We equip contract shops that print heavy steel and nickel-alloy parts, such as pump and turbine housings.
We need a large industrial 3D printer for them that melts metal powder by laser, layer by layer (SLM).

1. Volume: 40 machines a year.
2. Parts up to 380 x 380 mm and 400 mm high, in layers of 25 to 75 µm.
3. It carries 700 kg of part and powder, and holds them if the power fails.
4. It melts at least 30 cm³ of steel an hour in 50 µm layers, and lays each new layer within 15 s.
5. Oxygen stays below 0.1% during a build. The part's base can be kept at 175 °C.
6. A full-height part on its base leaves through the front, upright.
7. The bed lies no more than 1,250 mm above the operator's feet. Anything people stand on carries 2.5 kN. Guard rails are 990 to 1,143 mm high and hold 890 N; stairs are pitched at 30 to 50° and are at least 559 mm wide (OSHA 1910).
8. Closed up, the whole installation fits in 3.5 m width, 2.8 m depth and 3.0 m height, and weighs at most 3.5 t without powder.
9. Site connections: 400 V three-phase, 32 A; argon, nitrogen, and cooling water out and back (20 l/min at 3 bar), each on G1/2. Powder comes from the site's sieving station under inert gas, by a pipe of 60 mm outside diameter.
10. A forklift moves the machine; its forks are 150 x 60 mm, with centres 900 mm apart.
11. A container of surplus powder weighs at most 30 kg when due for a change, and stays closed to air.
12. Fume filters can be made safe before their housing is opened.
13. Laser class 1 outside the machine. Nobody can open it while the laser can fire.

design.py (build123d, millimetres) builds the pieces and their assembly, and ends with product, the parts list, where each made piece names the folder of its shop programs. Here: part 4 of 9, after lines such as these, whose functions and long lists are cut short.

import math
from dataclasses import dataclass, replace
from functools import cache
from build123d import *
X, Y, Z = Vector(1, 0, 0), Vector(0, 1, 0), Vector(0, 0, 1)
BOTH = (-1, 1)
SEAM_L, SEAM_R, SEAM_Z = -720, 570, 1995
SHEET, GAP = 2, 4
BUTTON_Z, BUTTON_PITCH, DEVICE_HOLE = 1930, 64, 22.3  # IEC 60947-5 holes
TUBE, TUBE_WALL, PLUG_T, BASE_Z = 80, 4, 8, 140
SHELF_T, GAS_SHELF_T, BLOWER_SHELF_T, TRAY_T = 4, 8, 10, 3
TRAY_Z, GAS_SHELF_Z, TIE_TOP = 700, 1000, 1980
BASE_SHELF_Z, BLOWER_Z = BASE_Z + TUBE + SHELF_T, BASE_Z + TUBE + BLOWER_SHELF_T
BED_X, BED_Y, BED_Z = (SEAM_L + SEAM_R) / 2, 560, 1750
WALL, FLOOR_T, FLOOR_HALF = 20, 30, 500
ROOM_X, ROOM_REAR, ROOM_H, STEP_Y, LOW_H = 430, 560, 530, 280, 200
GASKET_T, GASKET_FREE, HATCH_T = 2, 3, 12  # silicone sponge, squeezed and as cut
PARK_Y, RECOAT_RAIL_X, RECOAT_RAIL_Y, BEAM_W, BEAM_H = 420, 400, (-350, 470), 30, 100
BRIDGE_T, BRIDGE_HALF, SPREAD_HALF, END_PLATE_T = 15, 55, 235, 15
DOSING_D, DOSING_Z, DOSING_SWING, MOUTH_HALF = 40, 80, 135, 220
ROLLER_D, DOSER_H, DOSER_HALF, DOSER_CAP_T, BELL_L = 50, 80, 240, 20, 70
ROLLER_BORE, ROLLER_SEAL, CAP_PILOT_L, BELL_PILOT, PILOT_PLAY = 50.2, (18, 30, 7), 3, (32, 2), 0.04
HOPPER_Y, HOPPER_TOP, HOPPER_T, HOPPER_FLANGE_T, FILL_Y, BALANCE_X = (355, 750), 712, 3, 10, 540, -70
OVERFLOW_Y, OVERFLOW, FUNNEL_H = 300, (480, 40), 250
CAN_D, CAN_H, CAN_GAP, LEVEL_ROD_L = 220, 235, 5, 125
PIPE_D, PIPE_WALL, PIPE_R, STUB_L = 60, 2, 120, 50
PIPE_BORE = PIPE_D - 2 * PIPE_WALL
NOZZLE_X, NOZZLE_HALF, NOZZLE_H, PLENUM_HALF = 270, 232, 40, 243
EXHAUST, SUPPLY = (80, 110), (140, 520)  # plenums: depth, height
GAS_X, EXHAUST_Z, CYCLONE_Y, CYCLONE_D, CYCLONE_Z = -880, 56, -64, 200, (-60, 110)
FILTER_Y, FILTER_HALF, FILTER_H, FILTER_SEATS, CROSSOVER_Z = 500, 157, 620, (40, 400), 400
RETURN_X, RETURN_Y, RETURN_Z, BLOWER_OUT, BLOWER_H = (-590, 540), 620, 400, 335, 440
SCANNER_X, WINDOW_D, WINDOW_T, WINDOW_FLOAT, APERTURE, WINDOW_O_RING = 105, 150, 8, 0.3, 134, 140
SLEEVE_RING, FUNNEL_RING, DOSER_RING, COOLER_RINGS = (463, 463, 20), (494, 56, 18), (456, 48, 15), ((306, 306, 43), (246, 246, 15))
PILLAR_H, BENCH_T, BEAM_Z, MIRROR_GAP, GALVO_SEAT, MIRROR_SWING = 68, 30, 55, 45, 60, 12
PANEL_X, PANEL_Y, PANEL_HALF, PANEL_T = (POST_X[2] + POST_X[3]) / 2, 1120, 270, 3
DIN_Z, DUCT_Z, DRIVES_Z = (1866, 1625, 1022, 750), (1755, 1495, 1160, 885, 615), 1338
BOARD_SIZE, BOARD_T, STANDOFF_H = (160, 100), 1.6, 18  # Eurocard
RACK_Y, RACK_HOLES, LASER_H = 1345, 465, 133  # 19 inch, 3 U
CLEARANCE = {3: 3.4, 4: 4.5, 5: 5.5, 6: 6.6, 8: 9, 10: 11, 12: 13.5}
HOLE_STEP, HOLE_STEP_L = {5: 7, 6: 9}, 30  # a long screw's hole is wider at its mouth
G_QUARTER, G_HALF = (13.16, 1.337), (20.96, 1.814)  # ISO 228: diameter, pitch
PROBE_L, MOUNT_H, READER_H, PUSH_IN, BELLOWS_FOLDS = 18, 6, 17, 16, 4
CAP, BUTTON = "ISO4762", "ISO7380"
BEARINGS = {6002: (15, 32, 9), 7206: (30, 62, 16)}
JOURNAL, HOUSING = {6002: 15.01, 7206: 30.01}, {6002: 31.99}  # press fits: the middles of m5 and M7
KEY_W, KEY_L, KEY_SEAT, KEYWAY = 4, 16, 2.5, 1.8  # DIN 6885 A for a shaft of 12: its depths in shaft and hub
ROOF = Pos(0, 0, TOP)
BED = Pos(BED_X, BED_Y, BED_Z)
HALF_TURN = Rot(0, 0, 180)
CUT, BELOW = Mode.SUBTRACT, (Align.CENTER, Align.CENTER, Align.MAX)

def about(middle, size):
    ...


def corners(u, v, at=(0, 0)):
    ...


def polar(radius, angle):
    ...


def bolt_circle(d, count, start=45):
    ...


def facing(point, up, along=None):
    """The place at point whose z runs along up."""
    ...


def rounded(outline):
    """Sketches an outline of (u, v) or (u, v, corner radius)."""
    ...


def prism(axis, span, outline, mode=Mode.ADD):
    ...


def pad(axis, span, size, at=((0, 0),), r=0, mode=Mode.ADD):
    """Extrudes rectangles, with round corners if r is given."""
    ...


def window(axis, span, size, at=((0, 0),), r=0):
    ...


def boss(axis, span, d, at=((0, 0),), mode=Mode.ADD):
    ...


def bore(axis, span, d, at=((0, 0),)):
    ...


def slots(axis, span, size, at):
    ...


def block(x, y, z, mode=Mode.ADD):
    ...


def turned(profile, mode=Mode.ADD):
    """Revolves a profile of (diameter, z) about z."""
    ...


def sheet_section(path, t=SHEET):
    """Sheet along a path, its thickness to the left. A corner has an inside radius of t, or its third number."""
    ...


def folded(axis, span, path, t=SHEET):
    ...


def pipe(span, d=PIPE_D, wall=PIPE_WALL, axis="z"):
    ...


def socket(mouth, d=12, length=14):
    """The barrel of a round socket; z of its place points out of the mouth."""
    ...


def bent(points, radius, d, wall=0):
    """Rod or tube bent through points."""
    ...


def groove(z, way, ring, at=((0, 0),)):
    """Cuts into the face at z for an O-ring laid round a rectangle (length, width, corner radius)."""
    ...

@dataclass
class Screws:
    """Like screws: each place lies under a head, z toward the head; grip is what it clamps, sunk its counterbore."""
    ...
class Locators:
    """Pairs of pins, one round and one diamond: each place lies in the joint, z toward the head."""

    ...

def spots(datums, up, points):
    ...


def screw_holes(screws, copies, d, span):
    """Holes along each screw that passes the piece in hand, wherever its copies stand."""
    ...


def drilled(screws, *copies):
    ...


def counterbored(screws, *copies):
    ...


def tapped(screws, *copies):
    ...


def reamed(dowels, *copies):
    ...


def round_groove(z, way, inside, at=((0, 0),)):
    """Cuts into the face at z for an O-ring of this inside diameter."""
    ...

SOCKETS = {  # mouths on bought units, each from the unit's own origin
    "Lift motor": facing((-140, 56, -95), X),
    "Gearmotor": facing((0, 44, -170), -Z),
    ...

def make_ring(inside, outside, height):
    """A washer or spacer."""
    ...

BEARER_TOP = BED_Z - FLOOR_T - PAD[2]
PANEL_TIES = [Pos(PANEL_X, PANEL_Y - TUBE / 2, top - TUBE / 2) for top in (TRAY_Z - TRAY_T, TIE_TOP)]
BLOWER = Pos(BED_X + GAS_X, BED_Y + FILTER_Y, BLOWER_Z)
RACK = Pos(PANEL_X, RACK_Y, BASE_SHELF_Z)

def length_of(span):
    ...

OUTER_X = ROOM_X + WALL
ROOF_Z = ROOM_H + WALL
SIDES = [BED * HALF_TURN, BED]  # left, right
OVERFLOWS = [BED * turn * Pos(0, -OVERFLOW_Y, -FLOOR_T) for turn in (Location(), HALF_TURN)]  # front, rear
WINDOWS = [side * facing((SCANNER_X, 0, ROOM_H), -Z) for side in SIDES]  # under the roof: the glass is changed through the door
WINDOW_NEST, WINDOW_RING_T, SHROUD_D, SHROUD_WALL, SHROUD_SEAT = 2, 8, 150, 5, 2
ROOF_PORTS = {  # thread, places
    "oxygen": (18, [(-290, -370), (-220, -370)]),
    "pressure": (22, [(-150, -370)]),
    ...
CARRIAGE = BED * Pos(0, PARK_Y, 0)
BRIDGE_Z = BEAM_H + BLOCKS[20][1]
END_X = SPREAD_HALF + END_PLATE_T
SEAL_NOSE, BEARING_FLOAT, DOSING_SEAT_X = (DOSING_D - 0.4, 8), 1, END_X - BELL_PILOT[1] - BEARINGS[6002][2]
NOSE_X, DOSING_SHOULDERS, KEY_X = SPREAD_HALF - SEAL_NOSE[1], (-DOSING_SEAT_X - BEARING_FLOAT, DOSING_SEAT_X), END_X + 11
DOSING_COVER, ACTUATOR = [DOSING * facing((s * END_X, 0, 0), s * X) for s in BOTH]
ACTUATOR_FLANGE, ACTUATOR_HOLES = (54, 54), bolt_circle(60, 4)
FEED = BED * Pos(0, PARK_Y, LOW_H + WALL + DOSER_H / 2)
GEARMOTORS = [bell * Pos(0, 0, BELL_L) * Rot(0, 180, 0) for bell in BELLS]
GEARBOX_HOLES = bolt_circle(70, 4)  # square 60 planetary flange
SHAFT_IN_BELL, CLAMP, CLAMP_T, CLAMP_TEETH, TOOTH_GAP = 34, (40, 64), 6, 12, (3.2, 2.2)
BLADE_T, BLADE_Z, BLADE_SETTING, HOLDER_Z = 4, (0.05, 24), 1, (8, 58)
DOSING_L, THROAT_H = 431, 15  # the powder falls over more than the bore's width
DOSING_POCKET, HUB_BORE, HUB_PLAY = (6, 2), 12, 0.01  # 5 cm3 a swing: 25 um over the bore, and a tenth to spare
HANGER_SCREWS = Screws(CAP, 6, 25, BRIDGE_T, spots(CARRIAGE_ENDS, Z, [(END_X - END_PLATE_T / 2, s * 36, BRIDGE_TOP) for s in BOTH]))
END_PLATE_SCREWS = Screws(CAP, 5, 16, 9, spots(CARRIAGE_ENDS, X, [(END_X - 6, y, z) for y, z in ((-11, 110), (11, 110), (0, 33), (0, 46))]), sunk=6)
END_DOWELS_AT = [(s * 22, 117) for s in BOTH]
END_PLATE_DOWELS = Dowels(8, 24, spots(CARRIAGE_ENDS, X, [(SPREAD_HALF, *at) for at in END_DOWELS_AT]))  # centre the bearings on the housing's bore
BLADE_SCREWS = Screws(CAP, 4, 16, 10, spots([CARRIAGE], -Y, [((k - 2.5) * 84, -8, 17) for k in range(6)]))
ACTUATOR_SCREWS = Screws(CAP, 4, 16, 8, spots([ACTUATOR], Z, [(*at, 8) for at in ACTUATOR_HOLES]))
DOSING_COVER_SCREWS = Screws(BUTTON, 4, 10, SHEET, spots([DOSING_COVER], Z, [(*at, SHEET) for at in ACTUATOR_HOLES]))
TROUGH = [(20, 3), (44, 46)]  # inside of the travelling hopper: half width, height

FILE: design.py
def make_trough_end():
    (throat, foot), (rim, top) = TROUGH
    half = [(throat + 4, foot), (throat + 4, foot + 11), (rim + 4, top - 1), (rim + 4, top + 1)]
    with BuildPart() as end:
        prism("x", (MOUTH_HALF, MOUTH_HALF + SHEET), half + [(-y, z) for y, z in half[::-1]])
    return end.part


def make_dosing_housing():
    x = (-SPREAD_HALF, SPREAD_HALF)
    with BuildPart() as housing:
        block(x, (-30, 30), (DOSING_Z - 4, BRIDGE_Z))
        bore("x", x, DOSING_D + 0.2, [(0, DOSING_Z)])
        block(x, about(0, DOSING_D + 0.2), (DOSING_Z - 4, DOSING_Z), CUT)
        window("z", (DOSING_Z, BRIDGE_Z), (DOSING_L, 10), r=4.5)
        with BuildSketch(Plane.XY.offset(BRIDGE_Z)):  # the throat narrows to the slot
            RectangleRounded(DOSING_L + 2 * THROAT_H, 2 * TROUGH[0][0], THROAT_H + 4.5)
        with BuildSketch(Plane.XY.offset(BRIDGE_Z - THROAT_H)):
            RectangleRounded(DOSING_L, 10, 4.5)
        loft(ruled=True, mode=CUT)
        tapped(END_PLATE_SCREWS, CARRIAGE)
        reamed(END_PLATE_DOWELS, CARRIAGE)
    return housing.part


def make_dosing_shaft():
    width, depth = DOSING_POCKET
    with BuildPart() as shaft:  # its blind pocket fills under the throat and tips out on either side of the blade; the throat is never open to the bed
        boss("x", DOSING_SHOULDERS, ROLLER_SEAL[0])
        chamfer(shaft.edges().filter_by(GeomType.CIRCLE), 0.5)
        boss("x", [x + s * BEARINGS[6002][2] for x, s in zip(DOSING_SHOULDERS, BOTH)], JOURNAL[6002])
        chamfer([shaft.edges().filter_by(GeomType.CIRCLE).sort_by(Axis.X)[k] for k in (0, -1)], 0.5)
        boss("x", (0, KEY_X + KEY_L / 2 + 3), HUB_BORE - HUB_PLAY)
        chamfer(shaft.edges().filter_by(GeomType.CIRCLE).sort_by(Axis.X)[-1], 1)
        boss("x", about(0, 2 * NOSE_X - 2), DOSING_D)
        slots("z", (DOSING_D / 2 - depth, DOSING_D / 2), (DOSING_L, width), [(0, 0)])
        slots("z", (HUB_BORE / 2 - KEY_SEAT, HUB_BORE / 2), (KEY_L, KEY_W), [(KEY_X, 0)])
    return shaft.part

def make_recoater_end_plate():
    x, axis = (SPREAD_HALF, END_X), [(0, DOSING_Z)]
    with BuildPart() as plate:
        prism("x", x, [(-45, BRIDGE_Z), (-45, 50), (-14, HOLDER_Z[0]), (14, HOLDER_Z[0]), (45, 50), (45, BRIDGE_Z)])
        boss("x", (NOSE_X, SPREAD_HALF), SEAL_NOSE[0], axis)
        bore("x", (NOSE_X, END_X), 26, axis)
        bore("x", (NOSE_X, NOSE_X + ROLLER_SEAL[2]), ROLLER_SEAL[1], axis)
        bore("x", (DOSING_SEAT_X, END_X), BEARINGS[6002][1], axis)
        counterbored(END_PLATE_SCREWS, CARRIAGE)
        bore("x", x, END_PLATE_DOWELS.d, END_DOWELS_AT)
        tapped(HANGER_SCREWS, CARRIAGE)
        tapped(ACTUATOR_SCREWS, CARRIAGE)
    return plate.part


def make_dosing_cover():
    with BuildPart() as cover:  # shuts the floating bearing's seat
        pad("z", (0, SHEET), ACTUATOR_FLANGE, r=5)
        drilled(DOSING_COVER_SCREWS, DOSING_COVER)
    return cover.part


def make_blade_holder():
    (low, high), back = HOLDER_Z, BLADE_T / 2
    with BuildPart() as holder:  # its ridge sheds the powder to either side
        prism("x", (-SPREAD_HALF, SPREAD_HALF), [(back, low), (10, low), (10, high - 9), (1, high), (-1, high), (-10, high - 9), (-10, BLADE_Z[1]), (back, BLADE_Z[1])])
        tapped(END_PLATE_SCREWS, CARRIAGE)
        tapped(BLADE_SCREWS, CARRIAGE)
    return holder.part


def make_recoater_blade():
    with BuildPart() as blade:  # its wide holes let it be set down on feeler strips before the bar is drawn tight
        block(about(0, 2 * SPREAD_HALF - 10), about(0, BLADE_T), (BLADE_Z[0], BLADE_Z[1] - BLADE_SETTING))
        screw_holes(BLADE_SCREWS, [CARRIAGE], BLADE_SCREWS.d + 2 * BLADE_SETTING, (-BLADE_SCREWS.grip, 0))
    return blade.part


def make_blade_clamp_bar():
    with BuildPart() as bar:
        block(about(0, 2 * SPREAD_HALF - 10), (-8, -BLADE_T / 2), (HOLDER_Z[0], BLADE_Z[1] - 1))
        drilled(BLADE_SCREWS, CARRIAGE)
    return bar.part


def make_dosing_actuator():
    with BuildPart() as actuator:
        pad("z", (0, 8), ACTUATOR_FLANGE, r=5)
        pipe((-BELL_PILOT[1], 0), BELL_PILOT[0] - PILOT_PLAY, 2)
        boss("z", (8, 72), 50)
        socket(SOCKETS["Dosing actuator"], 17)
        bore("z", (0, 24), 24.1)
        drilled(ACTUATOR_SCREWS, ACTUATOR)
    return actuator.part


def make_dosing_actuator_hub():
    with BuildPart() as hub:
        pipe((1, 24), 24, (24 - HUB_BORE) / 2)
        block(about(0, KEY_W), (0, HUB_BORE / 2 + KEYWAY), (1, 24), CUT)
    return hub.part


def make_motor_bell():
    with BuildPart() as bell:
        pad("z", (0, BELL_L), (62, 62), r=4)
        bore("z", (5, BELL_L), 50)
        boss("z", (-BELL_PILOT[1], 0), BELL_PILOT[0] - PILOT_PLAY)  # centres it in the chamber wall or the doser cap
        bore("z", (-BELL_PILOT[1], 5), 23)
        bore("z", (0, BELL_L), CLEARANCE[5], GEARBOX_HOLES)
        bore("z", (BELL_L - HOLE_STEP_L, BELL_L), HOLE_STEP[5], GEARBOX_HOLES)
        window("y", (20, 31), (22, 40), [(0, BELL_L / 2)], r=6)  # for the coupling's clamp screws
    return bell.part


def make_gearmotor():
    with BuildPart() as motor:
        boss("z", (0, 5), 49.96)
        pad("z", (-8, 0), (62, 62), r=4)
        boss("z", (-70, -8), 60)
        prism("z", (-180, -70), [polar(32.4, 22.5 + 45 * k) for k in range(8)])
        block((-12, 12), (29, 55), (-160, -130))
        socket(SOCKETS["Gearmotor"], 17)
        bore("z", (-20, 5), 16.1)
        bore("z", (-8, 0), CLEARANCE[5], GEARBOX_HOLES)
    return motor.part


# ================================================================ doser and top hopper
DOSER_CAPS = [FEED * facing((s * DOSER_HALF, 0, 0), s * X) for s in BOTH]
ROLLER_SEAT_Z = DOSER_CAP_T - BELL_PILOT[1] - BEARINGS[6002][2]
ROLLER_BEARINGS = [cap * Pos(0, 0, ROLLER_SEAT_Z) for cap in DOSER_CAPS]
HOPPER_SEAT = LOW_H + WALL + DOSER_H + HOPPER_FLANGE_T
HOPPER_FRONT = [(PARK_Y - 20, HOPPER_SEAT), (PARK_Y - 20, HOPPER_SEAT + 20), (HOPPER_Y[0], HOPPER_SEAT + 115), (HOPPER_Y[0], HOPPER_TOP)]
HOPPER_REAR = [(HOPPER_Y[1], HOPPER_TOP), (HOPPER_Y[1], HOPPER_TOP - 20), (PARK_Y + 20, HOPPER_SEAT + 20), (PARK_Y + 20, HOPPER_SEAT)]
FILL = BED * Pos(0, FILL_Y, HOPPER_TOP + SHEET)
# The hopper is a buffer. The sieving station stands apart: its hose stays clamped in the fill valve, and its lead in the socket beside that.
# The low sensors start it, at 3.6 litres, and the high one stops it, at 23; the balance hose keeps the hopper under the chamber's argon.
STATION_AT = (BED_X + 500, BED_Y + FILL_Y)
STATION_SOCKET = ROOF * Pos(*STATION_AT)
BALANCE_Z = HOPPER_TOP - 60
BALANCE_PORT = BED * facing((BALANCE_X, HOPPER_Y[0] - HOPPER_T, BALANCE_Z), -Y)
LEVEL_AT, HIGH_LEVEL_AT = (PARK_Y, HOPPER_SEAT + 100), (60, BALANCE_Z - 52)
LOW_SENSORS = [BED * facing((s * (MOUTH_HALF + SHEET), *LEVEL_AT), s * X) for s in BOTH]
HIGH_SENSOR = BED * facing((HIGH_LEVEL_AT[0], HOPPER_Y[0] - HOPPER_T, HIGH_LEVEL_AT[1]), -Y)
DOSER_SCREWS_AT = [(k * 150, s * 55) for k in (-1, 0, 1) for s in BOTH]
DOSER_SCREWS = Screws(CAP, 6, 20, 10, spots([FEED], Z, [(*at, -DOSER_H / 2 + 10) for at in DOSER_SCREWS_AT]))
HOPPER_SCREWS = Screws(CAP, 6, 20, HOPPER_FLANGE_T, spots([FEED], Z, [((k - 1.5) * 150, s * 76, DOSER_H / 2 + HOPPER_FLANGE_T) for k in range(4) for s in BOTH]))
RETAINER_T, CAP_O_RING, FLUTES, FLUTE = 4, 53, 6, (10, 3)
DOSER_CAP_SCREWS = Screws(CAP, 5, 35, DOSER_CAP_T + RETAINER_T, spots(DOSER_CAPS[:1], Z, [(*at, DOSER_CAP_T + RETAINER_T) for at in GEARBOX_HOLES]))
FEED_MOTOR_SCREWS = Screws(CAP, 5, 110, BELL_L + 8 + DOSER_CAP_T, spots(GEARMOTORS[1:], -Z, [(*at, -8) for at in GEARBOX_HOLES]))
SLOPE = [Vector(0, *point) for point in HOPPER_REAR[1:3]]
VIBRATOR_FOOT, VIBRATOR_PAD_T = (90, 50), 15
VIBRATOR = BED * facing((SLOPE[0] + SLOPE[1]) / 2, X.cross(SLOPE[1] - SLOPE[0]).normalized()) * Pos(0, 0, HOPPER_T + VIBRATOR_PAD_T)
VIBRATOR_SCREWS = Screws(CAP, 6, 20, 6, spots([VIBRATOR], Z, [(s * 35, 0, 6) for s in BOTH]))


def make_doser_housing():
    x, top = (-DOSER_HALF, DOSER_HALF), DOSER_H / 2
    half = [(65, -top), (65, 10 - top), (42, 10 - top), (42, top - 10), (86, top - 10), (86, top)]
    with BuildPart() as housing:
        prism("x", x, half + [(-y, z) for y, z in half[::-1]])
        bore("x", x, ROLLER_BORE)
        window("z", (-top, top), (2 * MOUTH_HALF, 24), r=8)
        for s in BOTH:
            groove(s * top, -s, DOSER_RING)
        drilled(DOSER_SCREWS, FEED)
        bore("z", (top - 10, top), 12, DOSER_SCREWS_AT)  # a long key reaches the foot's screws through these
        tapped(HOPPER_SCREWS, FEED)
        tapped(DOSER_CAP_SCREWS, FEED)
        tapped(FEED_MOTOR_SCREWS, FEED)
    return housing.part


def make_feed_roller():
    end = DOSER_HALF + DOSER_CAP_T
    with BuildPart() as roller:  # a flute holds 12 cm3; the control gives as many as the trough's sensor finds missing
        boss("x", about(0, 2 * (DOSER_HALF + ROLLER_SEAT_Z)), ROLLER_SEAL[0])
        chamfer(roller.edges().filter_by(GeomType.CIRCLE), 0.5)
        boss("x", (-end, end + SHAFT_IN_BELL), JOURNAL[6002])
        chamfer([roller.edges().filter_by(GeomType.CIRCLE).sort_by(Axis.X)[k] for k in (0, -1)], 1)
        boss("x", about(0, 2 * (DOSER_HALF - CAP_PILOT_L) - 1), ROLLER_D)
        with BuildSketch(*[Plane.XY.rotated((k * 360 / FLUTES, 0, 0)).offset(ROLLER_D / 2) for k in range(FLUTES)]):
            SlotOverall(2 * MOUTH_HALF, FLUTE[0])
        extrude(amount=-FLUTE[1], mode=CUT)
    return roller.part


def make_doser_cap():
    with BuildPart() as cap:
        pad("z", (0, DOSER_CAP_T), (70, 70), r=4)
        boss("z", (-CAP_PILOT_L, 0), ROLLER_BORE - PILOT_PLAY)  # centres it in the housing's bore
        bore("z", (0, DOSER_CAP_T), 25)
        bore("z", (-CAP_PILOT_L, ROLLER_SEAL[2] - CAP_PILOT_L), ROLLER_SEAL[1])
        round_groove(0, 1, CAP_O_RING)
        bore("z", (ROLLER_SEAT_Z, DOSER_CAP_T), HOUSING[6002])
        bore("z", (0, DOSER_CAP_T), CLEARANCE[5], GEARBOX_HOLES)
    return cap.part


def make_bearing_retainer():
    with BuildPart() as retainer:
        pad("z", (0, RETAINER_T), (70, 70), r=4)
        bore("z", (0, RETAINER_T), 25)
        bore("z", (0, RETAINER_T), CLEARANCE[5], GEARBOX_HOLES)
    return retainer.part


def make_hopper_flange():
    z = (DOSER_H / 2, DOSER_H / 2 + HOPPER_FLANGE_T)
    with BuildPart() as flange:
        pad("z", z, (2 * DOSER_HALF, 172), r=5)
        window("z", z, (2 * MOUTH_HALF, 32), r=5)
        drilled(HOPPER_SCREWS, FEED)
    return flange.part


def make_hopper_front():
    with BuildPart() as wall:
        folded("x", (-MOUTH_HALF, MOUTH_HALF), HOPPER_FRONT, HOPPER_T)
        bore("y", (HOPPER_Y[0] - HOPPER_T, HOPPER_Y[0]), DEVICE_HOLE, [(BALANCE_X, BALANCE_Z), HIGH_LEVEL_AT])
    return wall.part


def make_hopper_rear():
    with BuildPart() as wall:
        folded("x", (-MOUTH_HALF, MOUTH_HALF), HOPPER_REAR, HOPPER_T)
    return wall.part


def make_hopper_side():
    with BuildPart() as wall:
        prism("x", about(0, SHEET), [(y - 6, z) for y, z in HOPPER_FRONT] + [(y + 6, z) for y, z in HOPPER_REAR])
        bore("x", about(0, SHEET), DEVICE_HOLE, [LEVEL_AT])
    return wall.part


def make_hopper_lid():
    with BuildPart() as lid:
        pad("z", (-SHEET, 0), (2 * MOUTH_HALF + 12, length_of(HOPPER_Y) + 12), [(0, sum(HOPPER_Y) / 2 - FILL_Y)], r=3)
        bore("z", (-SHEET, 0), PIPE_BORE)
    return lid.part


def make_vibrator_pad():
    with BuildPart() as seat:
        pad("z", (-VIBRATOR_PAD_T, 0), VIBRATOR_FOOT)
        tapped(VIBRATOR_SCREWS, VIBRATOR)
    return seat.part


def make_vibrator():
    with BuildPart() as vibrator:  # a motor with an unbalanced weight under each end cap
        pad("z", (0, 6), VIBRATOR_FOOT, r=6)
        pad("z", (6, 20), (36, VIBRATOR_FOOT[1]))
        boss("y", (-30, 30), 52, [(0, 34)])
        boss("y", (-55, 55), 48, [(0, 34)])
        socket(SOCKETS["Vibrator"])
        drilled(VIBRATOR_SCREWS, VIBRATOR)
    return vibrator.part


def make_fill_cap():
    with BuildPart() as cap:  # stands in the fill valve's clamp end until the powder hose takes its place
        turned([(PIPE_BORE, 0), (PIPE_D, 0), (PIPE_D, 26), (PIPE_D + 14, 26), (PIPE_D + 14, 30), (0, 30), (0, 27), (PIPE_BORE, 27)])
    return cap.part


# ================================================================ overflows
FUNNEL_FLANGE_T, FUNNEL_W, VALVE_L = 6, 66, 50
HANDLE_D, HANDLE_R, HANDLE_L, HANDLE_H, HANDLE_APART = 12, 24, 110, 48, 160
HANDLE_LINE = [(0, -HANDLE_L / 2, 0), (0, -HANDLE_L / 2, HANDLE_H), (0, HANDLE_L / 2, HANDLE_H), (0, HANDLE_L / 2, 0)]
VALVES = [funnel * Pos(0, 0, -FUNNEL_H - STUB_L - VALVE_L / 2) for funnel in OVERFLOWS]
FILL_VALVE = FILL * facing((0, 0, STUB_L + VALVE_L / 2), -Z)
TRAYS, TRAY_LIP = [Pos(BED_X, BED_Y, TRAY_Z) * turn * Pos(0, -OVERFLOW_Y, 0) for turn in (Location(), HALF_TURN)], 30
CYCLONE = BED * Pos(GAS_X, CYCLONE_Y, 0)
# Each can has its door toward its own -y. With its valve shut, its probe unplugged and the coupling pushed up the spout, it slides straight out.
# The probe calls for that at 4 litres, 25 kg in all with steel powder; as much again is in reserve. An empty can is purged through its coupling.
CANS = [*TRAYS, CYCLONE * Pos(0, 0, GAS_SHELF_Z - BED_Z) * Rot(0, 0, -90)]
CAN_NECKS = [can * Pos(0, 0, CAN_H) for can in CANS]
CAN_VALVES = [neck * facing((0, 0, STUB_L + VALVE_L / 2), -Z, -X) for neck in CAN_NECKS]
CAN_MOUTHS = [neck * Pos(0, 0, 2 * STUB_L + VALVE_L) for neck in CAN_NECKS]
SPOUTS = [mouth * Pos(0, 0, CAN_GAP) for mouth in CAN_MOUTHS]
CAN_PORTS_AT = [polar(80, angle) for angle in (240, 90)]
CAN_PROBES, CAN_PURGE_PORTS = [spots(CAN_NECKS, Z, [(*at, 0)]) for at in CAN_PORTS_AT]
CAN_HANDLES = [can * Pos(x, 0, CAN_H) for can in CANS for x in about(0, HANDLE_APART)]
STRAIGHT_L = VALVES[0].position.Z - VALVE_L / 2 - SPOUTS[0].position.Z  # downpipes, cyclone inlet and suction pipe are alike
FUNNEL_SCREWS = Screws(CAP, 6, 20, FUNNEL_FLANGE_T, spots(OVERFLOWS, -Z, [(k * 220, s * 46, -FUNNEL_FLANGE_T) for k in (-1, 0, 1) for s in BOTH]))
TRAY_SCREWS = Screws(BUTTON, 8, 16, TRAY_T, spots(TRAYS, Z, [(s * (SEAM_R - SEAM_L) / 2, 0, 0) for s in BOTH]))


def funnel_outline(more=0):
    mouth, spout = OVERFLOW[0] / 2 + SHEET + more, PIPE_D / 2 + 5 + more
    half = [(mouth, -FUNNEL_FLANGE_T), (mouth, -20), (spout, -FUNNEL_H)]
    return [(-x, z) for x, z in half] + half[::-1]


def make_funnel_flange():
    with BuildPart() as flange:
        pad("z", (-FUNNEL_FLANGE_T, 0), (OVERFLOW[0] + 36, 112), r=5)
        window("z", (-FUNNEL_FLANGE_T, 0), OVERFLOW, r=10)
        drilled(FUNNEL_SCREWS, OVERFLOWS[0])
    return flange.part


def make_funnel_chute():
    with BuildPart() as chute:
        folded("y", about(0, FUNNEL_W), funnel_outline())
        bore("z", (-FUNNEL_H, -FUNNEL_H + SHEET), PIPE_BORE)
    return chute.part


def make_funnel_side():
    with BuildPart() as side:
        prism("y", about(0, SHEET), funnel_outline(3))
    return side.part


def straight_pipe(length):
    with BuildPart() as tube:
        pipe((0, length))
    return tube.part


def make_pipe_stub():
    return straight_pipe(STUB_L)


def make_straight_pipe():
    return straight_pipe(STRAIGHT_L)


def make_pipe_coupling():
    with BuildPart() as coupling:
        pipe((-24, 24), PIPE_D + 14, 7)
        block((PIPE_D / 2 + 3, PIPE_D / 2 + 20), (-15, 15), (-20, 20))  # lock
    return coupling.part


def make_valve_body():
    with BuildPart() as body:
        boss("z", about(0, VALVE_L + 48), PIPE_D + 14)
        boss("z", about(0, 36), PIPE_D + 36)
        boss("y", (-64, 0), 26)
        bore("z", about(0, VALVE_L), PIPE_BORE)
        for s in BOTH:
            bore("z", (s * VALVE_L / 2, s * (VALVE_L / 2 + 24)), PIPE_D)
        bore("y", (-64, 36), 10.1)
    return body.part


def make_valve_disc():
    with BuildPart() as disc:  # drawn open, its handle along the pipe
        Sphere(PIPE_BORE / 2 - 0.1, rotation=(0, 90, 0))
        Box(4, PIPE_D, PIPE_D, mode=Mode.INTERSECT)
        boss("y", (-70, 35.9), 10)
        pad("y", (-74, -64.1), (20, 125), [(0, -50)], r=6)
    return disc.part


def make_can_shell():
    with BuildPart() as shell:
        pipe((SHEET, CAN_H - SHEET), CAN_D, SHEET)
    return shell.part


def make_can_bottom():
    with BuildPart() as bottom:
        boss("z", (0, SHEET), CAN_D)
    return bottom.part


def make_can_top():
    with BuildPart() as top:
        pipe((CAN_H - SHEET, CAN_H), CAN_D, (CAN_D - PIPE_BORE) / 2)
        bore("z", (CAN_H - SHEET, CAN_H), DEVICE_HOLE, CAN_PORTS_AT)
    return top.part


def make_bow_handle():
    with BuildPart() as handle:
        bent(HANDLE_LINE, HANDLE_R, HANDLE_D)
    return handle.part


def make_can_tray():
    half = CAN_D / 2 + 2 * TRAY_T + 1
    with BuildPart() as tray:  # the far lip stands up as a stop; the one toward the door hangs down
        folded("x", about(0, SEAM_R - SEAM_L + 40), [(4 * TRAY_T - half, -TRAY_T), (half, -TRAY_T), (half, TRAY_LIP - TRAY_T)], TRAY_T)
        folded("x", about(0, SEAM_R - SEAM_L - TUBE - 20), [(0, 0), (-half, 0), (-half, -TRAY_LIP)], TRAY_T)
        drilled(TRAY_SCREWS, TRAYS[0])
    return tray.part


# ================================================================ gas loop
FILTER = Pos(BED_X + GAS_X, BED_Y + FILTER_Y, GAS_SHELF_Z + SHELF_T)
FILTER_RIM_T, FILTER_COVER_T, FILTER_TOP_T, SEAT_T, CASSETTE, PLEATS = 6, 4, 8, 3, 305, 270
FILTER_RIM_X = -FILTER_HALF - FILTER_RIM_T
FILTER_FACE, FILTER_BAR, COVER_FOLD = (2 * FILTER_HALF + 50, FILTER_H + SEAT_T), 20, 30
FILTER_MOUTHS = [(FILTER_SEATS[0] + SEAT_T, FILTER_SEATS[1] + SEAT_T - FILTER_BAR), (FILTER_SEATS[1] + SEAT_T, FILTER_H - 30)]
FILTER_INLET = FILTER * Pos(0, 0, FILTER_H + FILTER_TOP_T + STUB_L)
FILTER_VALVES = [mouth * facing((0, 0, VALVE_L / 2), -Z, Y) for mouth in (FILTER_INLET, BLOWER * Pos(0, 0, BLOWER_H))]  # shut for a change of filters
CASSETTE_H, SEAT_GASKET_T, SEAT_SQUEEZE = (292, 150), 10, 3.2  # fine, coarse
RUNNER, RUNNER_T, WEDGE_H, WEDGE_TAPER, WEDGE_T, HOOK_HOLE = (300, 25), 12, 12, 30, 8, 6  # height in the middle; 1 in 30
SEAT_GASKETS = [FILTER * Pos(0, 0, z + SEAT_T) for z in FILTER_SEATS]
CASSETTES = [gasket * Pos(0, 0, SEAT_GASKET_T - SEAT_SQUEEZE) for gasket in SEAT_GASKETS]
RUNNERS = [cassette * Pos(0, s * (FILTER_HALF - SHEET - RUNNER_T / 2), height) for cassette, height in zip(CASSETTES, CASSETTE_H) for s in BOTH]
WEDGES = [cassette * Pos(0, s * (CASSETTE - WEDGE_T - 2) / 2, height) for cassette, height in zip(CASSETTES, CASSETTE_H) for s in BOTH]
COVER_HANDLES = spots([FILTER], -X, [(FILTER_RIM_X - GASKET_T - FILTER_COVER_T, y, FILTER_FACE[1] / 2) for y in about(0, HANDLE_APART)])
IMPELLER_D, IMPELLER_W, IMPELLER_BLADES, BLOWER_SHAFT, BLOWER_FINS = 310, 50, 9, 24, 24
FILTER_SHELLS, FILTER_PORT_AT, FILTER_RELIEF_AT = [FILTER, FILTER * Pos(0, 0, FILTER_H) * Rot(180, 0, 0)], (0, FILTER_SEATS[0] / 2), (-90, 90)
# One port lies under the fine filter: against the chamber's sensor, its sensor reads the drop over both cassettes.
# By the other, over the coarse filter, the fume is passivated with the valves shut, before the cover comes off.
FILTER_SENSOR, PASSIVATING_PORT = spots(FILTER_SHELLS, -Y, [(FILTER_PORT_AT[0], -FILTER_HALF, FILTER_PORT_AT[1])])
CONE_END = SPOUTS[2].position.Z + STUB_L - BED_Z
VORTEX_L = 160
CONE_LINE = [(PIPE_BORE / 2, CONE_END), (PIPE_D / 2 + 8, CONE_END, 7), (CYCLONE_D / 2, CYCLONE_Z[0] - 20, 20), (CYCLONE_D / 2, CYCLONE_Z[0])]
CYCLONE_OUTLET = CYCLONE * Pos(0, 0, CYCLONE_Z[1] + SHEET + STUB_L)
EXHAUST_MOUTH = BED * facing((-OUTER_X - EXHAUST[0] - STUB_L, 0, EXHAUST_Z), -X)
SUPPLY_Y = PLENUM_HALF + SHEET + STUB_L
SUPPLY_MOUTH = BED * facing((RETURN_X[1], SUPPLY_Y, RETURN_Z), Y, Z)
RETURN_LOW = BLOWER_Z + BLOWER_OUT - BED_Z
BLOWER_MOUTH = BED * facing((RETURN_X[0], RETURN_Y, RETURN_LOW), X)
BACK = Pos(0, 0, -STUB_L)
STUBS = [EXHAUST_MOUTH * BACK, SUPPLY_MOUTH * BACK, *[funnel * Pos(0, 0, -FUNNEL_H) * BACK for funnel in OVERFLOWS],
         *CAN_NECKS, SPOUTS[2], FILTER_INLET * BACK, FILL, *[mouth * BACK for mouth in CAN_MOUTHS]]
CAN_COUPLINGS = [mouth * Pos(0, 0, CAN_GAP / 2) for mouth in CAN_MOUTHS]
PIPE_COUPLINGS = [*CAN_COUPLINGS[:2], EXHAUST_MOUTH, CYCLONE_OUTLET, BLOWER_MOUTH, SUPPLY_MOUTH, CAN_COUPLINGS[2]]
BRACKET_Z = (BEARER_TOP - BED_Z, BEARER_TOP - BED_Z + 6)
CYCLONE_SCREWS = Screws(BUTTON, 8, 16, 6, spots([CYCLONE], Z, [(SEAM_L - BED_X - GAS_X, y, BRACKET_Z[1]) for y in (-90, -10)]))
FILTER_FOOT_SCREWS = Screws(BUTTON, 8, 16, SHELF_T, spots([FILTER], Z, [(*at, 0) for at in corners(120, FILTER_HALF + 26)]))
FILTER_COVER_SCREWS = Screws(BUTTON, 6, 12, FILTER_COVER_T + GASKET_T, spots(
    [FILTER], -X, [(FILTER_RIM_X - GASKET_T - FILTER_COVER_T, s * (FILTER_HALF + 13), 42 + k * 180) for s in BOTH for k in range(4)]))
BLOWER_SCREWS = Screws(CAP, 8, 20, 10, spots([BLOWER], Z, [(*at, 10) for at in corners(130, 130)]))
CROSSOVER_LINE = [(0, 0, CYCLONE_OUTLET.position.Z - BED_Z), (0, 0, CROSSOVER_Z), (0, FILTER_Y - CYCLONE_Y, CROSSOVER_Z),
                  (0, FILTER_Y - CYCLONE_Y, FILTER_INLET.position.Z + VALVE_L - BED_Z)]
RETURN_LINE = [(RETURN_X[0], RETURN_Y, RETURN_LOW), (RETURN_X[1], RETURN_Y, RETURN_LOW), (RETURN_X[1], RETURN_Y, RETURN_Z), (RETURN_X[1], SUPPLY_Y, RETURN_Z)]
SADDLE, SADDLE_H = (120, 30), 50  # DIN 3015 clamp halves for pipe 60
RISER_CLAMP = BED * facing((RETURN_X[1], RETURN_Y, BEARER_TOP - TUBE / 2 - BED_Z), -X)
SADDLE_SCREWS = Screws(CAP, 6, 110, 2 * SADDLE_H, spots([RISER_CLAMP], Z, [(s * 47, 0, SADDLE_H) for s in BOTH]))


def make_cyclone_barrel():
    with BuildPart() as barrel:
        pipe(CYCLONE_Z, CYCLONE_D, SHEET)
        bore("x", (0, CYCLONE_D), PIPE_D + 0.4, [(-CYCLONE_Y, EXHAUST_Z)])
    return barrel.part


def make_cyclone_cone():
    with BuildPart() as cone:
        with BuildSketch(Plane.XZ):
            add(rounded(sheet_section(CONE_LINE)))
        revolve(axis=Axis.Z)
    return cone.part


def make_cyclone_lid():
    z = (CYCLONE_Z[1], CYCLONE_Z[1] + SHEET)
    with BuildPart() as lid:
        boss("z", z, CYCLONE_D)
        bore("z", z, PIPE_D + 0.4)
    return lid.part


def make_vortex_tube():
    return straight_pipe(VORTEX_L)


def make_cyclone_bracket():
    half, reach = CYCLONE_D / 2 + 20, SEAM_L - BED_X - GAS_X + 25
    with BuildPart() as bracket:
        prism("z", BRACKET_Z, [(-half, -half, 60), (reach, -half, 5), (reach, 15, 5), (half / 2, half, 60), (-half, half, 60)])
        bore("z", BRACKET_Z, CYCLONE_D + 0.4)
        drilled(CYCLONE_SCREWS, CYCLONE)
    return bracket.part


def make_crossover_pipe():
    with BuildPart() as tube:
        bent(CROSSOVER_LINE, PIPE_R, PIPE_D, PIPE_WALL)
    return tube.part


def make_return_pipe():
    with BuildPart() as tube:
        bent(RETURN_LINE, PIPE_R, PIPE_D, PIPE_WALL)
    return tube.part


def make_pipe_saddle():
    with BuildPart() as saddle:
        pad("z", (0.5, SADDLE_H), SADDLE, r=5)
        bore("y", about(0, SADDLE[1]), PIPE_D)
        drilled(SADDLE_SCREWS, RISER_CLAMP)
    return saddle.part


def make_saddle_block():
    z = (BED_X + RETURN_X[1] + TUBE / 2 - SEAM_R, -SADDLE_H)
    with BuildPart() as seat:
        pad("z", z, SADDLE)
        screw_holes(SADDLE_SCREWS, [RISER_CLAMP], SADDLE_SCREWS.d, [level - SADDLE_H for level in z])
    return seat.part


def make_filter_floor():
    with BuildPart() as floor:
        pad("z", (-SHELF_T, 0), (-2 * FILTER_RIM_X, 2 * FILTER_HALF + 86), r=2)
        bore("z", (-SHELF_T, 0), PIPE_BORE)
        drilled(FILTER_FOOT_SCREWS, FILTER)
    return floor.part


def make_filter_shell():
    half = FILTER_HALF
    with BuildPart() as shell:  # one half; the other stands on its head
        folded("z", (0, FILTER_H), [(-half, -half), (half, -half), (half, 0)])
        bore("y", (-half, SHEET - half), DEVICE_HOLE, [FILTER_PORT_AT])
    return shell.part


def make_filter_top():
    z = (FILTER_H, FILTER_H + FILTER_TOP_T)
    with BuildPart() as top:
        pad("z", z, (2 * FILTER_HALF, 2 * FILTER_HALF))
        bore("z", z, PIPE_BORE)
        bore("z", z, ROOF_PORTS["relief"][0], [FILTER_RELIEF_AT])  # M30 x 1.5
    return top.part


def make_filter_seat():
    inner = FILTER_HALF - SHEET
    with BuildPart() as seat:
        prism("z", (0, SEAT_T), [(-FILTER_HALF, -inner), (inner, -inner, SHEET), (inner, inner, SHEET), (-FILTER_HALF, inner)])
        window("z", (0, SEAT_T), (PLEATS, PLEATS), r=10)
    return seat.part


def make_seat_gasket():
    with BuildPart() as gasket:
        pad("z", (0, SEAT_GASKET_T), (CASSETTE - 2, CASSETTE - 2), r=3)
        window("z", (0, SEAT_GASKET_T), (PLEATS, PLEATS), r=10)
    return gasket.part


def wedge_line(*places):
    return [(x, WEDGE_H - x / WEDGE_TAPER) for x in places]


def make_filter_runner():
    mouth, back = about(0, RUNNER[0])
    with BuildPart() as runner:  # the cassette goes in under it clear of the gasket
        prism("y", about(0, RUNNER_T), [*wedge_line(mouth, back), (back, RUNNER[1]), (mouth, RUNNER[1])])
    return runner.part


def make_filter_wedge():
    head, tip = FILTER_RIM_X - GASKET_T, RUNNER[0] / 2 - 30
    with BuildPart() as wedge:  # pushed under the runner, it presses the cassette straight down; the cover keeps it there
        prism("y", about(0, WEDGE_T), [(head, 0), (tip, 0), *wedge_line(tip, head)])
        bore("y", about(0, WEDGE_T), HOOK_HOLE, [(head + 9, 9)])
    return wedge.part


def filter_face(x):
    """A mouth for each cassette; the bar under it seals the seat to the cover, so that no gas passes the paper by."""
    pad("x", x, FILTER_FACE, [(0, FILTER_FACE[1] / 2)], r=5)
    for z in FILTER_MOUTHS:
        window("x", x, (CASSETTE + 3, length_of(z)), [(0, sum(z) / 2)], r=3)


def make_filter_rim():
    with BuildPart() as rim:
        filter_face((FILTER_RIM_X, -FILTER_HALF))
        tapped(FILTER_COVER_SCREWS, FILTER)
    return rim.part


def make_filter_gasket():
    with BuildPart() as gasket:
        filter_face((FILTER_RIM_X - GASKET_FREE, FILTER_RIM_X))
        drilled(FILTER_COVER_SCREWS, FILTER)
    return gasket.part


def make_filter_cover():
    (width, height), face = FILTER_FACE, FILTER_RIM_X - GASKET_T
    with BuildPart() as cover:  # its folds keep it flat on the gasket between the rows of screws
        folded("y", about(0, width), [(face - COVER_FOLD, 0), (face, 0), (face, height), (face - COVER_FOLD, height)], FILTER_COVER_T)
        drilled(FILTER_COVER_SCREWS, FILTER)
    return cover.part


def make_filter_cassette(height):
    with BuildPart() as cassette:  # a frame round pleated paper
        pad("z", (0, height), (CASSETTE, CASSETTE))
        window("z", (0, height), (PLEATS, 12), [(0, (k - 7) * 18) for k in range(15)])
        pad("z", about(height / 2, 20), (10, 110), [(-CASSETTE / 2 - 5, 0)])  # pull strap
        window("z", about(height / 2, 20), (8, 106), [(-CASSETTE / 2 - 4, 0)])
    return cassette.part


def make_blower():
    outlet, reach = [(RETURN_Y - FILTER_Y, BLOWER_OUT)], RETURN_X[0] - GAS_X
    with BuildPart() as blower:
        pad("z", (0, 10), (300, 300), r=15)
        turned([(0, 10), (180, 10), (180, BLOWER_OUT - 55), (330, BLOWER_OUT - 55), (360, BLOWER_OUT - 35), (360, BLOWER_OUT + 35), (330, BLOWER_OUT + 55),
                (PIPE_D, BLOWER_OUT + 55), (PIPE_D, BLOWER_H), (0, BLOWER_H)])
        boss("x", (0, reach), PIPE_D, outlet)
        with BuildSketch(Plane.XY.offset(30)):  # the motor's fins
            with PolarLocations(92, BLOWER_FINS):
                Rectangle(16, 3)
        extrude(amount=BLOWER_OUT - 105)
        block((-135, -80), (-50, 50), (110, 210))  # terminal box
        socket(SOCKETS["Blower"], 17)
        bore("z", about(BLOWER_OUT, 70), 330)
        bore("z", (BLOWER_OUT, BLOWER_H), PIPE_BORE)
        bore("x", (0, reach), PIPE_BORE, outlet)
        bore("z", (BLOWER_OUT - 80, BLOWER_OUT), BLOWER_SHAFT + 0.1)
        drilled(BLOWER_SCREWS, BLOWER)
    return blower.part


def make_impeller():
    back = -IMPELLER_W / 2
    with BuildPart() as impeller:  # on the motor's shaft, its blades leaning backward
        boss("z", (-80, back), BLOWER_SHAFT)
        turned([(0, back), (IMPELLER_D, back), (IMPELLER_D, back + 3), (60, back + 3), (30, 0), (0, 0)])
        with BuildSketch(Plane.XY.offset(back)):
            with PolarLocations(IMPELLER_D / 3, IMPELLER_BLADES):
                Rectangle(IMPELLER_D / 3, 3, rotation=-35)
        extrude(amount=IMPELLER_W)
    return impeller.part


# ================================================================ optics
BENCH = BED * Pos(0, 0, ROOF_Z + PILLAR_H + BENCH_T)
PILLARS_AT = corners(400, 160)
SCANNERS = [BENCH * turn * Pos(SCANNER_X, 0, 0) for turn in (HALF_TURN, Location())]
SCANNER_SIZE, SCANNER_MID, SCANNER_H = (2 * GALVO_SEAT, 160), (0, 20), 90
LENS_HOLE, SCANNER_FOOT, SCANNER_FOOT_MID, SCANNER_FOOT_T = 124, (140, 170), (0, 15), 8  # the foot laps the bench's hole by at least 8 all round
SHROUDS, SHROUD_PLAY = [side * Pos(SCANNER_X, 0, ROOF_Z) for side in SIDES], 0.1
# The beam comes in along -x, the first mirror turns it to -y, the second down through the lens.
GALVOS = [scanner * mirror_place for scanner in SCANNERS for mirror_place in (facing((0, MIRROR_GAP, BEAM_Z), Z, X - Y), facing((0, 0, BEAM_Z), -X, Y - Z))]
BEAM_PORTS = [scanner * facing((GALVO_SEAT, MIRROR_GAP, BEAM_Z), X) for scanner in SCANNERS]
COLLIMATOR_L, FIBRE_PLUG_L = 125, 60
EXPANDER_L, COLLIMATOR_D, OPTIC_THREAD, LENS_THREAD, BEAM_EXIT = 100, 44, 30, 85, 66
MIRROR_W, MIRROR_L, MIRROR_T, MIRROR_GRIP = 30, 44, 3, 5  # the beam walks along the second mirror, clear of the shaft's fork
STANDS = [scanner * Pos(GALVO_SEAT + EXPANDER_L + 50, MIRROR_GAP, 0) for scanner in SCANNERS]
LASERS = [RACK * Pos(0, 0, k * LASER_H) for k in (0, 1)]
WINDOW_SCREWS = Screws(CAP, 5, 16, WINDOW_RING_T, spots(WINDOWS, Z, [(*at, WINDOW_RING_T) for at in bolt_circle(WINDOW_D + 24, 4)]))
BENCH_SUNK = 8  # the screws take one diameter of thread, so that their holes stay blind in the gas-tight roof
BENCH_SCREWS = Screws(CAP, 10, 100, PILLAR_H + BENCH_T - BENCH_SUNK, spots([BENCH], Z, [(*at, -BENCH_SUNK) for at in PILLARS_AT]), sunk=BENCH_SUNK)
SCANNER_SCREWS_AT = corners(50, 70, SCANNER_MID)
SCANNER_SCREWS = Screws(CAP, 6, 110, 98, spots(SCANNERS, Z, [(*at, 98) for at in SCANNER_SCREWS_AT]), sunk=17)
GALVO_SCREWS = Screws(CAP, 4, 16, 6, spots(GALVOS, Z, [(*at, GALVO_SEAT + 6) for at in bolt_circle(48, 2, 135)]))
STAND_SCREWS = Screws(CAP, 6, 25, 12, spots(STANDS, Z, [(0, s * 44, 12) for s in BOTH]))

LASER_SCREWS = Screws(BUTTON, 6, 12, 3, spots(LASERS, Y, [(x, 3, z) for x, z in corners(RACK_HOLES / 2, 28.6, (0, LASER_H / 2))]))
SCANNER_PINS = Locators(spots(SCANNERS, Z, [(s * 30, 88, 0) for s in BOTH]))
STAND_TOP = BEAM_Z + 32
BENCH_SIZE, WATERWAY_D, WATERWAYS_AT, PORT_DEPTH = (900, 400), 8, [(s * 120, -BENCH_T / 2) for s in BOTH], 14
BENCH_PORTS = [BENCH * facing((s * BENCH_SIZE[0] / 2, *at), s * X) for s in BOTH for at in WATERWAYS_AT]


def make_laser_window():
    with BuildPart() as glass:
        boss("z", (WINDOW_NEST - WINDOW_T, WINDOW_NEST), WINDOW_D)
    return glass.part


def make_window_ring():
    nest, rim = WINDOW_D + 0.6, WINDOW_D + 44
    with BuildPart() as ring:  # the glass lies in its nest and comes down with it; the bore widens with the beam's swing
        turned([(nest, 0), (rim, 0), (rim, WINDOW_RING_T), (APERTURE + 12, WINDOW_RING_T), (APERTURE + 6, WINDOW_NEST + 1), (APERTURE + 6, WINDOW_NEST), (nest, WINDOW_NEST)])
        drilled(WINDOW_SCREWS, WINDOWS[1])
    return ring.part


def make_beam_shroud():
    with BuildPart() as shroud:  # shuts in the beam between lens and window
        pipe((-SHROUD_SEAT, PILLAR_H - SHROUD_PLAY), SHROUD_D, SHROUD_WALL)
    return shroud.part


def make_bench_pillar():
    return make_ring(CLEARANCE[10], 50, PILLAR_H)


def make_optical_bench():
    with BuildPart() as bench:
        pad("z", (-BENCH_T, 0), BENCH_SIZE, r=15)
        bore("x", about(0, BENCH_SIZE[0]), WATERWAY_D, WATERWAYS_AT)  # the chiller's water holds scanners and collimators at one temperature
        with Locations(*[BENCH.inverse() * port for port in BENCH_PORTS]):
            Cylinder(G_QUARTER[0] / 2, PORT_DEPTH, align=BELOW, mode=CUT)  # G1/4
        bore("z", (-BENCH_T, 0), LENS_HOLE, [(s * SCANNER_X, 0) for s in BOTH])
        round_groove(-BENCH_T, 1, WINDOW_O_RING, [(s * SCANNER_X, 0) for s in BOTH])  # these rings seal the shrouds, and press them into their seats in the roof
        counterbored(BENCH_SCREWS, BENCH)
        tapped(SCANNER_SCREWS, BENCH)
        tapped(STAND_SCREWS, BENCH)
        reamed(SCANNER_PINS.shanks, BENCH)
        bore("z", (-BENCH_T, 0), 10, [(s * 420, 0) for s in BOTH])  # M10 for eye bolts
    return bench.part


def make_scanner_housing():
    with BuildPart() as housing:
        pad("z", (0, SCANNER_H), SCANNER_SIZE, [SCANNER_MID], r=5)
        pad("z", (0, SCANNER_FOOT_T), SCANNER_FOOT, [SCANNER_FOOT_MID], r=5)
        window("z", (18, SCANNER_H), (68, 110), [SCANNER_MID], r=12)
        bore("z", (0, 18), BEAM_EXIT)
        bore("z", (0, 12), LENS_THREAD)  # M85 x 1
        bore("x", (-GALVO_SEAT, 0), 36, [(0, BEAM_Z)])
        bore("x", (0, GALVO_SEAT), OPTIC_THREAD, [(MIRROR_GAP, BEAM_Z)])  # M30 x 1
        drilled(SCANNER_SCREWS, SCANNERS[1])
        bore("z", (SCANNER_H - HOLE_STEP_L, SCANNER_H), HOLE_STEP[SCANNER_SCREWS.d], SCANNER_SCREWS_AT)
        reamed(SCANNER_PINS.heads, SCANNERS[1])
        tapped(GALVO_SCREWS, SCANNERS[1])
    return housing.part


def make_scanner_lid():
    z = (SCANNER_H, BEAM_Z + GALVO_SEAT)
    with BuildPart() as lid:
        pad("z", z, SCANNER_SIZE, [SCANNER_MID], r=5)
        bore("z", z, 36, [(0, MIRROR_GAP)])
        counterbored(SCANNER_SCREWS, SCANNERS[1])
        tapped(GALVO_SCREWS, SCANNERS[1])
    return lid.part


def make_galvanometer():
    with BuildPart() as case:  # from the middle of its mirror
        turned([(8.1, 26), (35.96, 26), (35.96, GALVO_SEAT), (58, GALVO_SEAT), (58, GALVO_SEAT + 6), (36, GALVO_SEAT + 6), (36, 92), (0, 92), (0, 50), (8.1, 50)])
        socket(SOCKETS["Galvanometer"])
        drilled(GALVO_SCREWS, GALVOS[0])
    return case.part


def make_scan_mirror():
    with BuildPart() as glass:
        pad("x", (-MIRROR_T, 0), (MIRROR_W, MIRROR_L))
        chamfer(glass.edges().filter_by(Axis.X), 7)
    return glass.part


def make_galvo_shaft():
    tip = MIRROR_L / 2 - MIRROR_GRIP
    with BuildPart() as shaft:
        turned([(0, tip), (11, tip), (11, 25), (8, 25), (8, 50), (0, 50)])
        block((-MIRROR_T, 0), (-6, 6), (tip, tip + MIRROR_GRIP), CUT)
    return shaft.part


def make_scan_lens():
    with BuildPart() as lens:
        turned([(0, 5), (70, 5), (70, 8), (LENS_THREAD, 8), (LENS_THREAD, 0), (100, 0), (120, -20), (120, -72), (110, -72), (110, -68), (0, -68)])
    return lens.part


def make_beam_expander():
    with BuildPart() as expander:
        turned([(22, -10), (OPTIC_THREAD, -10), (OPTIC_THREAD, 0), (48, 0), (48, 35), (52, 35), (52, 60), (48, 60), (48, EXPANDER_L),
                (OPTIC_THREAD, EXPANDER_L), (OPTIC_THREAD, EXPANDER_L - 12), (22, EXPANDER_L - 12)])
    return expander.part


def make_collimator():
    with BuildPart() as collimator:  # ends in the socket of the fibre's QBH plug
        turned([(16, -10), (OPTIC_THREAD, -10), (OPTIC_THREAD, 0), (COLLIMATOR_D, 0), (COLLIMATOR_D, 90), (34, 95), (34, COLLIMATOR_L), (16, COLLIMATOR_L)])
    return collimator.part


def make_fibre_plug():
    with BuildPart() as plug:  # QBH, from the collimator's mouth
        turned([(0, -45), (16, -45), (16, 0), (26, 0), (26, 35), (12, FIBRE_PLUG_L), (0, FIBRE_PLUG_L)])
    return plug.part


def make_collimator_stand():
    with BuildPart() as stand:
        prism("x", (-10, 10), [(-54, 0), (54, 0), (54, 12), (32, 12, 5), (32, STAND_TOP, 20), (-32, STAND_TOP, 20), (-32, 12, 5), (-54, 12)])
        bore("x", (-10, 10), COLLIMATOR_D + 0.1, [(0, BEAM_Z)])
        bore("z", (BEAM_Z, STAND_TOP), 5)  # M5 for the set screw
        drilled(STAND_SCREWS, STANDS[1])
    return stand.part


def make_fibre_laser():
    with BuildPart() as laser:
        block(about(0, 444), (-500, 0), (0, LASER_H))
        block(about(0, 482.6), (0, 3), (0.5, LASER_H - 0.5))
        for s in BOTH:  # handles
            block(about(s * 205, 10), (3, 38), about(LASER_H / 2, 100))
            block(about(s * 205, 10), (3, 28), about(LASER_H / 2, 80), CUT)
        for port, d in (("fibre", 22), ("flow", 18), ("return", 18)):
            socket(SOCKETS[port], d, 40)
        with Locations(SOCKETS["flow"], SOCKETS["return"]):
            Cylinder(4, PUSH_IN, align=BELOW, mode=CUT)
        with Locations(SOCKETS["mains"], SOCKETS["control"]):
            Box(50, 32, 12, align=BELOW)
        drilled(LASER_SCREWS, LASERS[0])
    return laser.part


# ================================================================ electrics
BACKPLATE = facing((PANEL_X, PANEL_Y + PANEL_T, 0), Y, -X)  # as seen from the rear: x right, y up, z out of the plate
DIN_L, DIN_H, POLE = 390, 7.5, 18
DIN_RAILS = [BACKPLATE * Pos(0, z, 0) for z in DIN_Z]
DUCT_W, RISER_W, DUCT_H, DUCT_WALL, DUCT_HOLE, LID_T, FINGER_PITCH = 60, 75, 100, 2, 6.5, 1.5, 20
RISER_U, RISER_Z = PANEL_HALF - RISER_W / 2, (DUCT_Z[-1] - DUCT_W / 2, TIE_TOP - 125)
DUCT_L = 2 * RISER_U - RISER_W - 4
DUCTS = {
    **{f"{name} duct": BACKPLATE * Pos(0, z, 0) for name, z in zip(("Breaker", "Drive", "Motor", "Sensor", "Output"), DUCT_Z)},
    **{f"{name} riser": BACKPLATE * Pos(s * RISER_U, sum(RISER_Z) / 2, 0) * Rot(0, 0, 90) for name, s in zip(("Power", "Signal"), BOTH)},
}
ROW_DUCTS, RISERS = list(DUCTS.values())[:-2], list(DUCTS.values())[-2:]
INVERTER, *SERVO_DRIVES = [BACKPLATE * Pos(u, DRIVES_Z, 0) for u in (-138, -50, 12, 74, 129)]
DRIVE_H, BREAKER_H, BREAKER_POLES, TERMINAL_Z = 180, 85, 19, 24
BOARD, BOARD_HOLES = BACKPLATE * Pos(-105, DIN_Z[3], STANDOFF_H), [(k * 74, s * 33) for k in (-1, 0, 1) for s in BOTH]
BOARD_PLUGS = {  # reference: what it serves, place along the edge, edge, pins
    "J1": ("supply", -68, -1, 2),
    **{f"J{2 + k}": (name, -66 + 17 * k, 1, 3) for k, name in enumerate(("oxygen 1", "oxygen 2", "chamber pressure", "filter pressure", "level 1", "level 2"))},
    "J8": ("console", 50, 1, 8),
    **{f"J{9 + k}": (name, -46 + 14 * k, -1, 2) for k, name in enumerate(("vibrator", "valve", "tower", "lamp 1", "lamp 2", "fan 1", "fan 2", "fan 3"))},
    "J17": ("bus", 69, -1, 3),
}
BACKPLATE_SCREWS = Screws(BUTTON, 8, 16, PANEL_T, spots([BACKPLATE], Z, [(k * 180, tie.position.Z, 0) for tie in PANEL_TIES for k in (-1, 0, 1)]))
DIN_SCREWS = Screws(BUTTON, 5, 10, 1, spots(DIN_RAILS, Z, [(s * (DIN_L / 2 - 6), 0, 1) for s in BOTH]))
DUCT_SCREWS = Screws(BUTTON, 4, 10, DUCT_WALL, [*spots(ROW_DUCTS, Z, [(s * 150, 0, DUCT_WALL) for s in BOTH]), *spots(RISERS, Z, [(k * 500, 0, DUCT_WALL) for k in (-1, 0, 1)])])
